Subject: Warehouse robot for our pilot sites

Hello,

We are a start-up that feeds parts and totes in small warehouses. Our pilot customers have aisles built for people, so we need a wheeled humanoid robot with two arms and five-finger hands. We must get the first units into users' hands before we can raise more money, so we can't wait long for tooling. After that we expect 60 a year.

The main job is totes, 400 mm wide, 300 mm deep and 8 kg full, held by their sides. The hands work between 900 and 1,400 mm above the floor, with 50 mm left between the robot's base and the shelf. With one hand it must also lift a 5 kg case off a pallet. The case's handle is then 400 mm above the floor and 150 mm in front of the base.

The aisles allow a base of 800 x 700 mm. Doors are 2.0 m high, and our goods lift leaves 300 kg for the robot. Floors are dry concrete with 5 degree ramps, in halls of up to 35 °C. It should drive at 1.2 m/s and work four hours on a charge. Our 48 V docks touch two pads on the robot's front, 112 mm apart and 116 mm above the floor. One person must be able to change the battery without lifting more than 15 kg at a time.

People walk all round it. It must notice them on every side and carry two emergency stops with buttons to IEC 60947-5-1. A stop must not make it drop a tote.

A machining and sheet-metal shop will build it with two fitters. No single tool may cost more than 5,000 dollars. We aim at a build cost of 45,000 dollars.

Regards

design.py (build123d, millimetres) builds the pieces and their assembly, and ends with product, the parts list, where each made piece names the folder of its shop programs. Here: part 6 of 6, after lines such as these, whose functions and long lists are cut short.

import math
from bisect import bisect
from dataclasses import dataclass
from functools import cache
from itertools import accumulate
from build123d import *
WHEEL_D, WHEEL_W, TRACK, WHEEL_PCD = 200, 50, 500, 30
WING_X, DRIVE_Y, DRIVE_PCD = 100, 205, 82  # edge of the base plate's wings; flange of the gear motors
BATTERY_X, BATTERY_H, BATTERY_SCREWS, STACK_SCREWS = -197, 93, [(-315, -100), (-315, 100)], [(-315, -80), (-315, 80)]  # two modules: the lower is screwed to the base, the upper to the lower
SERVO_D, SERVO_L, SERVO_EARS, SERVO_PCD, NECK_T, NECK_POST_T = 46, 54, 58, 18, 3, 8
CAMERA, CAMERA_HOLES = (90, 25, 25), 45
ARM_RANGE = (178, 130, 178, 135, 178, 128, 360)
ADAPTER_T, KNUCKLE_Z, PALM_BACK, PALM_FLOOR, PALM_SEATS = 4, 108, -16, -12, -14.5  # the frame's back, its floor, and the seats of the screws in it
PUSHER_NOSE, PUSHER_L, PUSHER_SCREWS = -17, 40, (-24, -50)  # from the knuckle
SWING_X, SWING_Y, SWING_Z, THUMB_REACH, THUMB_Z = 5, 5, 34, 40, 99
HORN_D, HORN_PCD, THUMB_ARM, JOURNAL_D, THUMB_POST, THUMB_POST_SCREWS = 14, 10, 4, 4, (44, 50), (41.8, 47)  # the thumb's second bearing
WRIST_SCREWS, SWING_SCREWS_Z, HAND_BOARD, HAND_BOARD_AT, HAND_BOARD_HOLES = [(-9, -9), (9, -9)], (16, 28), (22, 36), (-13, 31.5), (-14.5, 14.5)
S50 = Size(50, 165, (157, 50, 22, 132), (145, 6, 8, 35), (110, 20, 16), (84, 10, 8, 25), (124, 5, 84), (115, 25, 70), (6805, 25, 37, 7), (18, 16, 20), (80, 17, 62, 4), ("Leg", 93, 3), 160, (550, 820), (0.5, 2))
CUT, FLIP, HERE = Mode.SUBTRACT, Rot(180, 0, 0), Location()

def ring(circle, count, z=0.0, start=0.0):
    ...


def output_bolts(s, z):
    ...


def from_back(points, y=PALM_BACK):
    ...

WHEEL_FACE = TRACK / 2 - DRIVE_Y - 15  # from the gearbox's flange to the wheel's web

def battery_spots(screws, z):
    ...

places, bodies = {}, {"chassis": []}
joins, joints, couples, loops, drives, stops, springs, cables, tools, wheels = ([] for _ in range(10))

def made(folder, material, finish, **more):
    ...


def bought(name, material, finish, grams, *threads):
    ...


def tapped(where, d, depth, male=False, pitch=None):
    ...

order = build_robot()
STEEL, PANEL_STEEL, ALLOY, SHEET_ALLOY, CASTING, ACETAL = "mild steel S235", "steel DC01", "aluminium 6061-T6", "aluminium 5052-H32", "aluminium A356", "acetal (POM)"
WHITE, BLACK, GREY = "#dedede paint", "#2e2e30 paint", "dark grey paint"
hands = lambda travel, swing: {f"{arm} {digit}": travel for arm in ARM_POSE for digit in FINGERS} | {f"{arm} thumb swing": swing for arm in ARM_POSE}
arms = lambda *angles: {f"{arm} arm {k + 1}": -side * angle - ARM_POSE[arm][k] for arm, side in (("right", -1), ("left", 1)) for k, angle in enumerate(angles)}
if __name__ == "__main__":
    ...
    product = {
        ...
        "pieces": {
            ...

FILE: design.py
            "Flexspline 50": bought("strain wave reducer size 50, 160:1, hollow, with crossed roller bearing", "steel", "steel", 2100, tapped(output_bolts(S50, 0), S50.output_bolts[1], S50.output[1] - 2)),
            "Wave generator 50": bought("strain wave reducer size 50, 160:1, hollow, with crossed roller bearing", "steel", "blackened steel", 700),
            "Stator 50": bought("frameless motor 115 x 25, 48 V 600 W, 5.3 N m", "steel", "copper", 1050),
            "Rotor 50": bought("frameless motor 115 x 25, 48 V 600 W, 5.3 N m", "steel", "blackened steel", 330),
            "Brake 50": bought("spring-applied disc brake 48 V, 6 N m", "steel", "zinc steel", 480),
            "Brake disc 50": bought("spring-applied disc brake 48 V, 6 N m", "steel", "blackened steel", 55),
            "Motor encoder ring 50": bought("reflective code ring with index, on its hub, size 50", "aluminium", "chrome", 3),
            "Output encoder ring 50": bought("NdFeB encoder magnet ring, magnetised across, size 50", "steel", "nickel", 4),
            "Joint seal 50": bought("flanged lip seal, size 50", "rubber NBR", "black rubber", 30),
            "Bearing 6908 inner ring": bought("ball bearing 6908-2RS, 40 x 62 x 12", "steel", "steel", 45),
            "Bearing 6908 outer ring": bought("ball bearing 6908-2RS, 40 x 62 x 12", "steel", "steel", 67),
            "Board spacer M2": bought("nylon spacer for M2, 2.5 long", "PA6", "white plastic", 0.05),
            "Board spacer M3": bought("nylon spacer for M3, 2.5 long", "PA6", "white plastic", 0.05),
            "Tube bush 8": bought("flanged polymer plain bush 8 x 10", "acetal (POM)", "white plastic", 0.3),
            "Tube bush 10": bought("flanged polymer plain bush 10 x 14", "acetal (POM)", "white plastic", 0.3),
            "Tube bush 12": bought("flanged polymer plain bush 12 x 14", "acetal (POM)", "white plastic", 0.3),
            "Tube bush 18": bought("flanged polymer plain bush 18 x 20", "acetal (POM)", "white plastic", 0.3),
            "Slip ring": bought("capsule slip ring 6.9 x 14, eight gold rings of 1 A, with leads", "PC", "black plastic", 1.5),
            "Slip ring shaft": bought("capsule slip ring 6.9 x 14, eight gold rings of 1 A, with leads", "PC", "black plastic", 0.5),
            "Slip ring holder": made("slip_ring_holder", "PA6", "white plastic"),
            "Hand fuse": bought("wire-ended subminiature fuse 2 A 63 V, sleeved", "PA6", "green plastic", 0.2),
            "Wrist driver board": made("wrist_driver_board", "FR4", "green plastic"),
            "Arm driver board": made("arm_driver_board", "FR4", "green plastic"),
            "Leg driver board": made("leg_driver_board", "FR4", "green plastic"),
            "Hand board": made("hand_board", "FR4", "green plastic"),
            "Hand adapter": made("hand_adapter", ALLOY, BLACK),
            "Thumb base": made("thumb_base", ALLOY, "black anodised aluminium"),
            "Thumb spindle": made("thumb_spindle", "steel C45", "steel"),
            "Thumb post": made("thumb_post", ALLOY, "black anodised aluminium"),
            "Finger base": made("finger_base", ALLOY, "black anodised aluminium"),
            "Thumb cover": made("thumb_cover", "resin", "black plastic"),
            "Phalanx": made("phalanx", ALLOY, "black anodised aluminium"),
            "Right palm frame": made("right_palm_frame", ALLOY, "black anodised aluminium"),
            "Right hand back": made("right_hand_back", "resin", WHITE),
            "Right hand palm": made("right_hand_palm", "resin", WHITE),
            "Left palm frame": made("left_palm_frame", ALLOY, "black anodised aluminium"),
            "Left hand back": made("left_hand_back", "resin", WHITE),
            "Left hand palm": made("left_hand_palm", "resin", WHITE),
            "Short fingertip": made("short_fingertip", ALLOY, "black anodised aluminium"),
            "Long fingertip": made("long_fingertip", ALLOY, "black anodised aluminium"),
            "Finger link": made("finger_link", "stainless steel 304", "blackened steel"),
            "Finger pad": made("finger_pad", "rubber NBR", "black rubber"),
            "Palm pad": made("palm_pad", "rubber NBR", "black rubber"),
            "Finger actuator": bought("micro linear servo actuator with lead screw, 8 V, 10 mm, 70 N", "aluminium", "dark grey paint", 17, tapped(from_back([(0, z) for z in PUSHER_SCREWS], PALM_FLOOR), 2, 4.5)),
            "Finger rod": bought("micro linear servo actuator with lead screw, 8 V, 10 mm, 70 N", "steel", "steel", 3),
            "Finger rack": bought("rack and pinion segment set, module 0.5, pitch diameter 14, hardened", "steel", "blackened steel", 2),
            "Finger segment": bought("rack and pinion segment set, module 0.5, pitch diameter 14, hardened", "steel", "blackened steel", 2),
            "Thumb servo": bought("micro geared servo 8 V, 0.5 N m", "aluminium", "dark grey paint", 19, tapped(from_back([(0, z - SWING_Z) for z in SWING_SCREWS_Z], PALM_FLOOR - SWING_Y), 2, 4.5)),
            "Thumb horn": bought("micro geared servo 8 V, 0.5 N m", "steel", "steel", 3, tapped(ring(HORN_PCD, 2), 2, 3)),
            "Neck servo": bought("geared servo actuator 24 V 30 W, 3 N m, with encoder and CAN driver", "aluminium", "black paint", 240),
            "Neck output": bought("geared servo actuator 24 V 30 W, 3 N m, with encoder and CAN driver", "steel", "steel", 45, tapped(ring(SERVO_PCD, 4, 0, 45), 3, 9)),
            "Wheel motor": bought("servo gear motor 48 V 400 W, planetary 20:1, with brake and encoder", "steel", "black paint", 3000, tapped(ring(DRIVE_PCD, 4, 0, 45), 6, 10)),
            "Wheel flange": bought("servo gear motor 48 V 400 W, planetary 20:1, with brake and encoder", "steel", "steel", 300, tapped(ring(WHEEL_PCD, 4, WHEEL_FACE), 6, 14)),
            "Drive wheel": bought("drive wheel 200 x 50, polyurethane on cast iron", "cast iron", "dark grey rubber", 3700),
            "Caster plate": bought("swivel castor 65 mm, 150 kg", "steel", "zinc steel", 300),
            "Caster fork": bought("swivel castor 65 mm, 150 kg", "steel", "zinc steel", 330),
            "Caster wheel": bought("swivel castor 65 mm, 150 kg", "PA6", "dark grey rubber", 130),
            "Pivot bush": bought("flanged plain bush ISO 3547, steel with PTFE, 16 x 18 x 17", "steel", "steel", 9),
            "Battery": bought("stackable LiFePO4 battery module 24 V 54 Ah, two in series for 48 V, with BMS protection, thermistor, 80 A fuse and plug", "steel", "#27466e paint", 13500, tapped(battery_spots(STACK_SCREWS, BATTERY_H), 6, 14)),
            "Edge controller": bought("edge computer with graphics processor, 32 GB, 24 V 250 W", "aluminium", "dark grey paint", 7000),
            "Charge relay": bought("DC relay 60 V 40 A with fused terminals, coil 24 V with diode", "PA6", "black plastic", 90),
            "Contactor": bought("DC contactor 48 V 100 A with mirror contact, coil 24 V with diode", "PA6", "black plastic", 190),
            "Terminal block": bought("fused terminal block 60 V 100 A with signal terminals", "PA6", "grey plastic", 220),
            "Arm converter": bought("bidirectional DC-DC bus converter 2:1, 48 V to 24 V 1200 W, 98%", "aluminium", "aluminium", 260),
            "Logic converter": bought("DC-DC converter 48 V to 24 V 360 W", "aluminium", "aluminium", 420),
            "Safety relay": bought("configurable safety relay 24 V: five two-channel inputs, instant and delayed two-channel outputs, contactor feedback and precharge", "PA6", "yellow plastic", 200),
            "Wheel driver": bought("servo driver 48 V 30 A with brake output and safe stop input", "aluminium", "black paint", 350),
            "Braking resistor": bought("braking resistor with chopper 59 V 100 W", "aluminium", "aluminium", 180),
            "Inertial unit": bought("inertial measuring unit 24 V, CAN", "aluminium", "orange paint", 40),
            "Arm controller": bought("arm controller 24 V, Ethernet and CAN, with three 20 A slow fuses and a keyed outlet", "aluminium", "black paint", 90),
            "Torso fuse block": bought("four-way blade fuse block 80 V with minus bar and cover", "PA6", "black plastic", 90),
            "Ethernet switch": bought("embedded three-port Ethernet switch 24 V 1 W", "aluminium", "black paint", 45),
            "USB hub": bought("embedded two-port USB 3 hub, self-powered 24 V, 1.5 A a port", "aluminium", "black paint", 30),
            "Lidar": bought("safety laser scanner 270 degrees with two OSSD outputs, 24 V 4 W", "PC", "black plastic", 280, tapped([at * FLIP for at in ring(36, 2)], 4, 8)),
            "Depth camera": bought("colour and depth camera 90 x 25 x 25, USB 5 V", "aluminium", "#202022 paint", 75, tapped([at * FLIP for at in ring(CAMERA_HOLES, 2)], 3, 6)),
            "Charging plate": bought("charging contact holder 60 V 30 A with terminals", "PA6", "#e6e6e6 plastic", 110),
            "Charging contact": bought("charging contact pad 30 A", "copper", "chrome", 22),
            "Docking sensor": bought("infrared docking window", "PC", "black plastic", 2),
            "LED tape": bought("self-adhesive LED tape 24 V 1 W", "PET", "white plastic", 3),
            "Stop button": bought("emergency stop button 40 mm, two break contacts", "PA6", "#d01818 plastic", 45, tapped([HERE], 22, 20, True, 1)),
            "Isolator": bought("two-pole battery isolator, pull-out service disconnect with bar handle, 60 V 100 A", "PA6", "#d2d2d2 plastic", 190),
            "Deck lamp": bought("LED signal lamp 22 mm, 24 V 0.5 W", "PC", "#3ad23a plastic", 14, tapped([HERE], 22, 20, True, 1)),
            "Panel nut": bought("panel nut M22 x 1", "PA6", "black plastic", 2, tapped([FLIP], 22, 5, False, 1)),
            "Speaker": bought("voice module 24 V 10 W: loudspeaker 114 mm with amplifier", "steel", "grey paint", 320),
            "Fan": bought("fan 80 x 38 with finger guard, 24 V 12 W, 45 l/s free, 200 Pa", "PBT", "black plastic", 180),
            "Safety edge": bought("self-adhesive safety edge switch strip 10 x 6", "rubber EPDM", "black rubber", 145),
            "Edge grommet": bought("self-adhesive rubber grommet strip 15 x 1.5", "rubber EPDM", "black rubber", 4),
            "Wall grommet": bought("rubber grommet sleeve for an 18 hole, bore 14", "rubber NBR", "black rubber", 1.5),
            "Cable mount": bought("screw-down cable tie mount with tie", "PA6", "black plastic", 3),
            "Cable tie": bought("cable tie 3.6 x 100", "PA6", "black plastic", 0.4),
            "Wire saddle": bought("screw-on locking wire saddle 24 x 9", "PA6", "black plastic", 2),
            "Clinch nut M3": {"bought": "CLINCH M3"},
            "Insert M3": {"bought": "INSERT M3x5"},
            "Hand grommet": bought("rubber grommet sleeve for a 9 hole", "rubber NBR", "black rubber", 0.3),
            "Stub grommet": bought("rubber grommet sleeve 24 x 0.8", "rubber NBR", "black rubber", 2),
            "Neck grommet": bought("rubber grommet sleeve for a 14 hole, bore 11", "rubber NBR", "black rubber", 0.4),
            "Button screw M3x6": {"bought": "ISO7380 M3x6"},
            "Button screw M4x6": {"bought": "ISO7380 M4x6"},
            "Button screw M4x8": {"bought": "ISO7380 M4x8"},
            "Button screw M3x8, thread lock": {"bought": "ISO7380 M3x8"},
            "Button screw M4x10, thread lock": {"bought": "ISO7380 M4x10"},
            "Cap screw M2x5": {"bought": "ISO4762 M2x5"},
            "Cap screw M2x6": {"bought": "ISO4762 M2x6"},
            "Cap screw M2x8": {"bought": "ISO4762 M2x8"},
            "Cap screw M2x10": {"bought": "ISO4762 M2x10"},
            "Cap screw M2x12": {"bought": "ISO4762 M2x12"},
            "Cap screw M2x16": {"bought": "ISO4762 M2x16"},
            "Cap screw M2.5x8": {"bought": "ISO4762 M2.5x8"},
            "Cap screw M2.5x16": {"bought": "ISO4762 M2.5x16"},
            "Cap screw M3x6": {"bought": "ISO4762 M3x6"},
            "Cap screw M3x8": {"bought": "ISO4762 M3x8"},
            "Cap screw M3x10": {"bought": "ISO4762 M3x10"},
            "Cap screw M3x16": {"bought": "ISO4762 M3x16"},
            "Cap screw M3x20": {"bought": "ISO4762 M3x20"},
            "Cap screw M4x8": {"bought": "ISO4762 M4x8"},
            "Cap screw M4x10": {"bought": "ISO4762 M4x10"},
            "Cap screw M4x12": {"bought": "ISO4762 M4x12"},
            "Cap screw M4x20": {"bought": "ISO4762 M4x20"},
            "Cap screw M4x25": {"bought": "ISO4762 M4x25"},
            "Cap screw M4x45": {"bought": "ISO4762 M4x45"},
            "Cap screw M5x12": {"bought": "ISO4762 M5x12"},
            "Cap screw M5x35": {"bought": "ISO4762 M5x35"},
            "Cap screw M6x16": {"bought": "ISO4762 M6x16"},
            "Cap screw M6x20": {"bought": "ISO4762 M6x20"},
            "Cap screw M6x25": {"bought": "ISO4762 M6x25"},
            "Cap screw M6x35": {"bought": "ISO4762 M6x35"},
            "Cap screw M8x12": {"bought": "ISO4762 M8x12"},
            "Cap screw M8x20": {"bought": "ISO4762 M8x20"},
            "Cap screw M10x25": {"bought": "ISO4762 M10x25"},
            "Cap screw M10x35": {"bought": "ISO4762 M10x35"},
            "Cap screw M10x55": {"bought": "ISO4762 M10x55"},
            "Hexagon bolt M6x45": {"bought": "ISO4017 M6x45"},
            "Dowel 2x6": {"bought": "ISO2338 2x6"},
            "Dowel 2x12": {"bought": "ISO2338 2x12"},

            "Dowel 2x16": {"bought": "ISO2338 2x16"},
            "Dowel 4x12": {"bought": "ISO2338 4x12"},
            "Spring pin 3.5x10": bought("slotted spring pin ISO 8752 3.5 x 10", "spring steel", "zinc steel", 0.5),
            "Sunk screw M3x8": {"bought": "ISO10642 M3x8"},
            "Sunk screw M3x10": {"bought": "ISO10642 M3x10", "finish": "zinc steel"},
            "Sunk screw M6x16": {"bought": "ISO10642 M6x16"},
            "Tapping screw 2.9x13": {"bought": "TAPPING 2.9x13"},
            "Tapping screw 3.5x13": {"bought": "TAPPING 3.5x13"},
        },
        "bodies": bodies, "joins": joins, "joints": joints, "couples": couples, "loops": loops, "stops": stops, "springs": springs, "drives": drives, "tools": tools, "order": order,
        "rolls": {"along": [1, 0, 0], "wheels": wheels},
        # Rails. Battery, charging, trunk and arm supplies are drawn core by core; each other cable holds both poles and its bus pair. Plugs and lugs are left out
        #   48 V unswitched, 80 A, 16 mm2 a core: two battery modules in series, each with its fuse > plug > isolator > stud of the charge relay, which has a 10 A tap for the logic converter. Minus goes straight to the terminal block.
        #   48 V charging, 30 A, 6 mm2: contacts > the isolator's second pole > charge relay > that stud, so OFF cuts the dock as well as the battery. The contacts are dead until the controller sees the dock and closes the relay.
        #   48 V switched, 80 A: two contactors in series > terminal block > through 20 A slow fuses and 1.5 mm2, two wheel drivers (25 A peak) and three leg boards (24 A peak); through 63 A and 10 mm2, the trunk.
        #   48 V trunk, 58 A with all at rated load: torso fuse block > waist board (20 A fuse) and two arm converters (25 A each, 2.5 mm2). Its fourth way (5 A) passes the right converter's 24 V to the neck servos and the Ethernet switch.
        #   24 V arms, 50 A each: converter > 6 mm2 > arm controller > three circuits, each with a 20 A slow fuse and 1.5 mm2 (24 A) to its end. At rated load they carry
        #     10.4 A to axis 1, 16.7 A to axes 2 and 3, and 17.5 A to axes 4 to 7 and the hand; twice that for the second of a peak. The hand's lead has a 2 A fuse on the last board, and three rings a pole in the slip ring.
        #     The converters work both ways, so that the arms brake into the battery or, with the contactors open, into the braking resistor. Its 59 V lie above the end of the charge, and put the arms' rail at 29.5 V.
        #   24 V logic, 15 A: logic converter > edge controller, safety relay, charge relay's coil, lidars, inertial unit, voice module, fan, lights, and through a 1 A fuse and the data trunk's supply pair the USB hub with its two cameras.
        #   8 V, 3 A: hand board > two outlets, each for three of the five finger actuators and the thumb servo.
        # Each joint's motor and brake have their leads to the board behind them; its two encoders are chips on that board. The cameras run on USB from the controller, the upper two through the hub; the arms' controllers hang on the Ethernet switch.
        # Warning field: the lidars' outer field reaches the controller, which slows down and sets the tote down.
        # Protective stop, category 1: the lidars' inner field and the safety edge go to the safety relay. At once it tells the controller and the wheel drivers to brake; after 0.5 s, whatever
        #   they have done, it drops both contactors, each by its own channel, which takes the supply from all 22 main axes and the hands. It restarts only if both mirror contacts have closed.
        "cables": cables,
        # The pads lie flat on the middle of the tote's sides, 400 apart, with the thumbs over its rim. Axis 3 squeezes with 87 N at rated torque: at a friction of 0.8 that holds 139 N, against 78 N of load.
        "show": [
            {"move": {"roll": 300, "ankle": 45, "knee": 95, "hip": 42, "neck pitch": 15, **arms(42, 93, 80, 48, 34, 0, 0), **hands(3, 0)}, "seconds": 2},
            {"move": {**arms(39.5, 107, 91.5, 48, 16.5, 0, 0), **hands(0, 40)}, "seconds": 1},
            {"move": {"ankle": 8, "knee": 16, "hip": 8, "neck pitch": 0, "waist": 45, "neck yaw": 25, **arms(21, 112, 87.5, 59.5, 12, 0, 0)}, "seconds": 2.2},
            {"move": {"roll": 0, "ankle": 1, "knee": 2, "hip": 1, "waist": 0, "neck yaw": 0, **dict.fromkeys(arms(*ARM_RANGE), 0), **hands(0, 0)}, "seconds": 1.3}],
        "spec": {"size": [None, None, 1800], "grams": 250000, "volts": 48},
    }
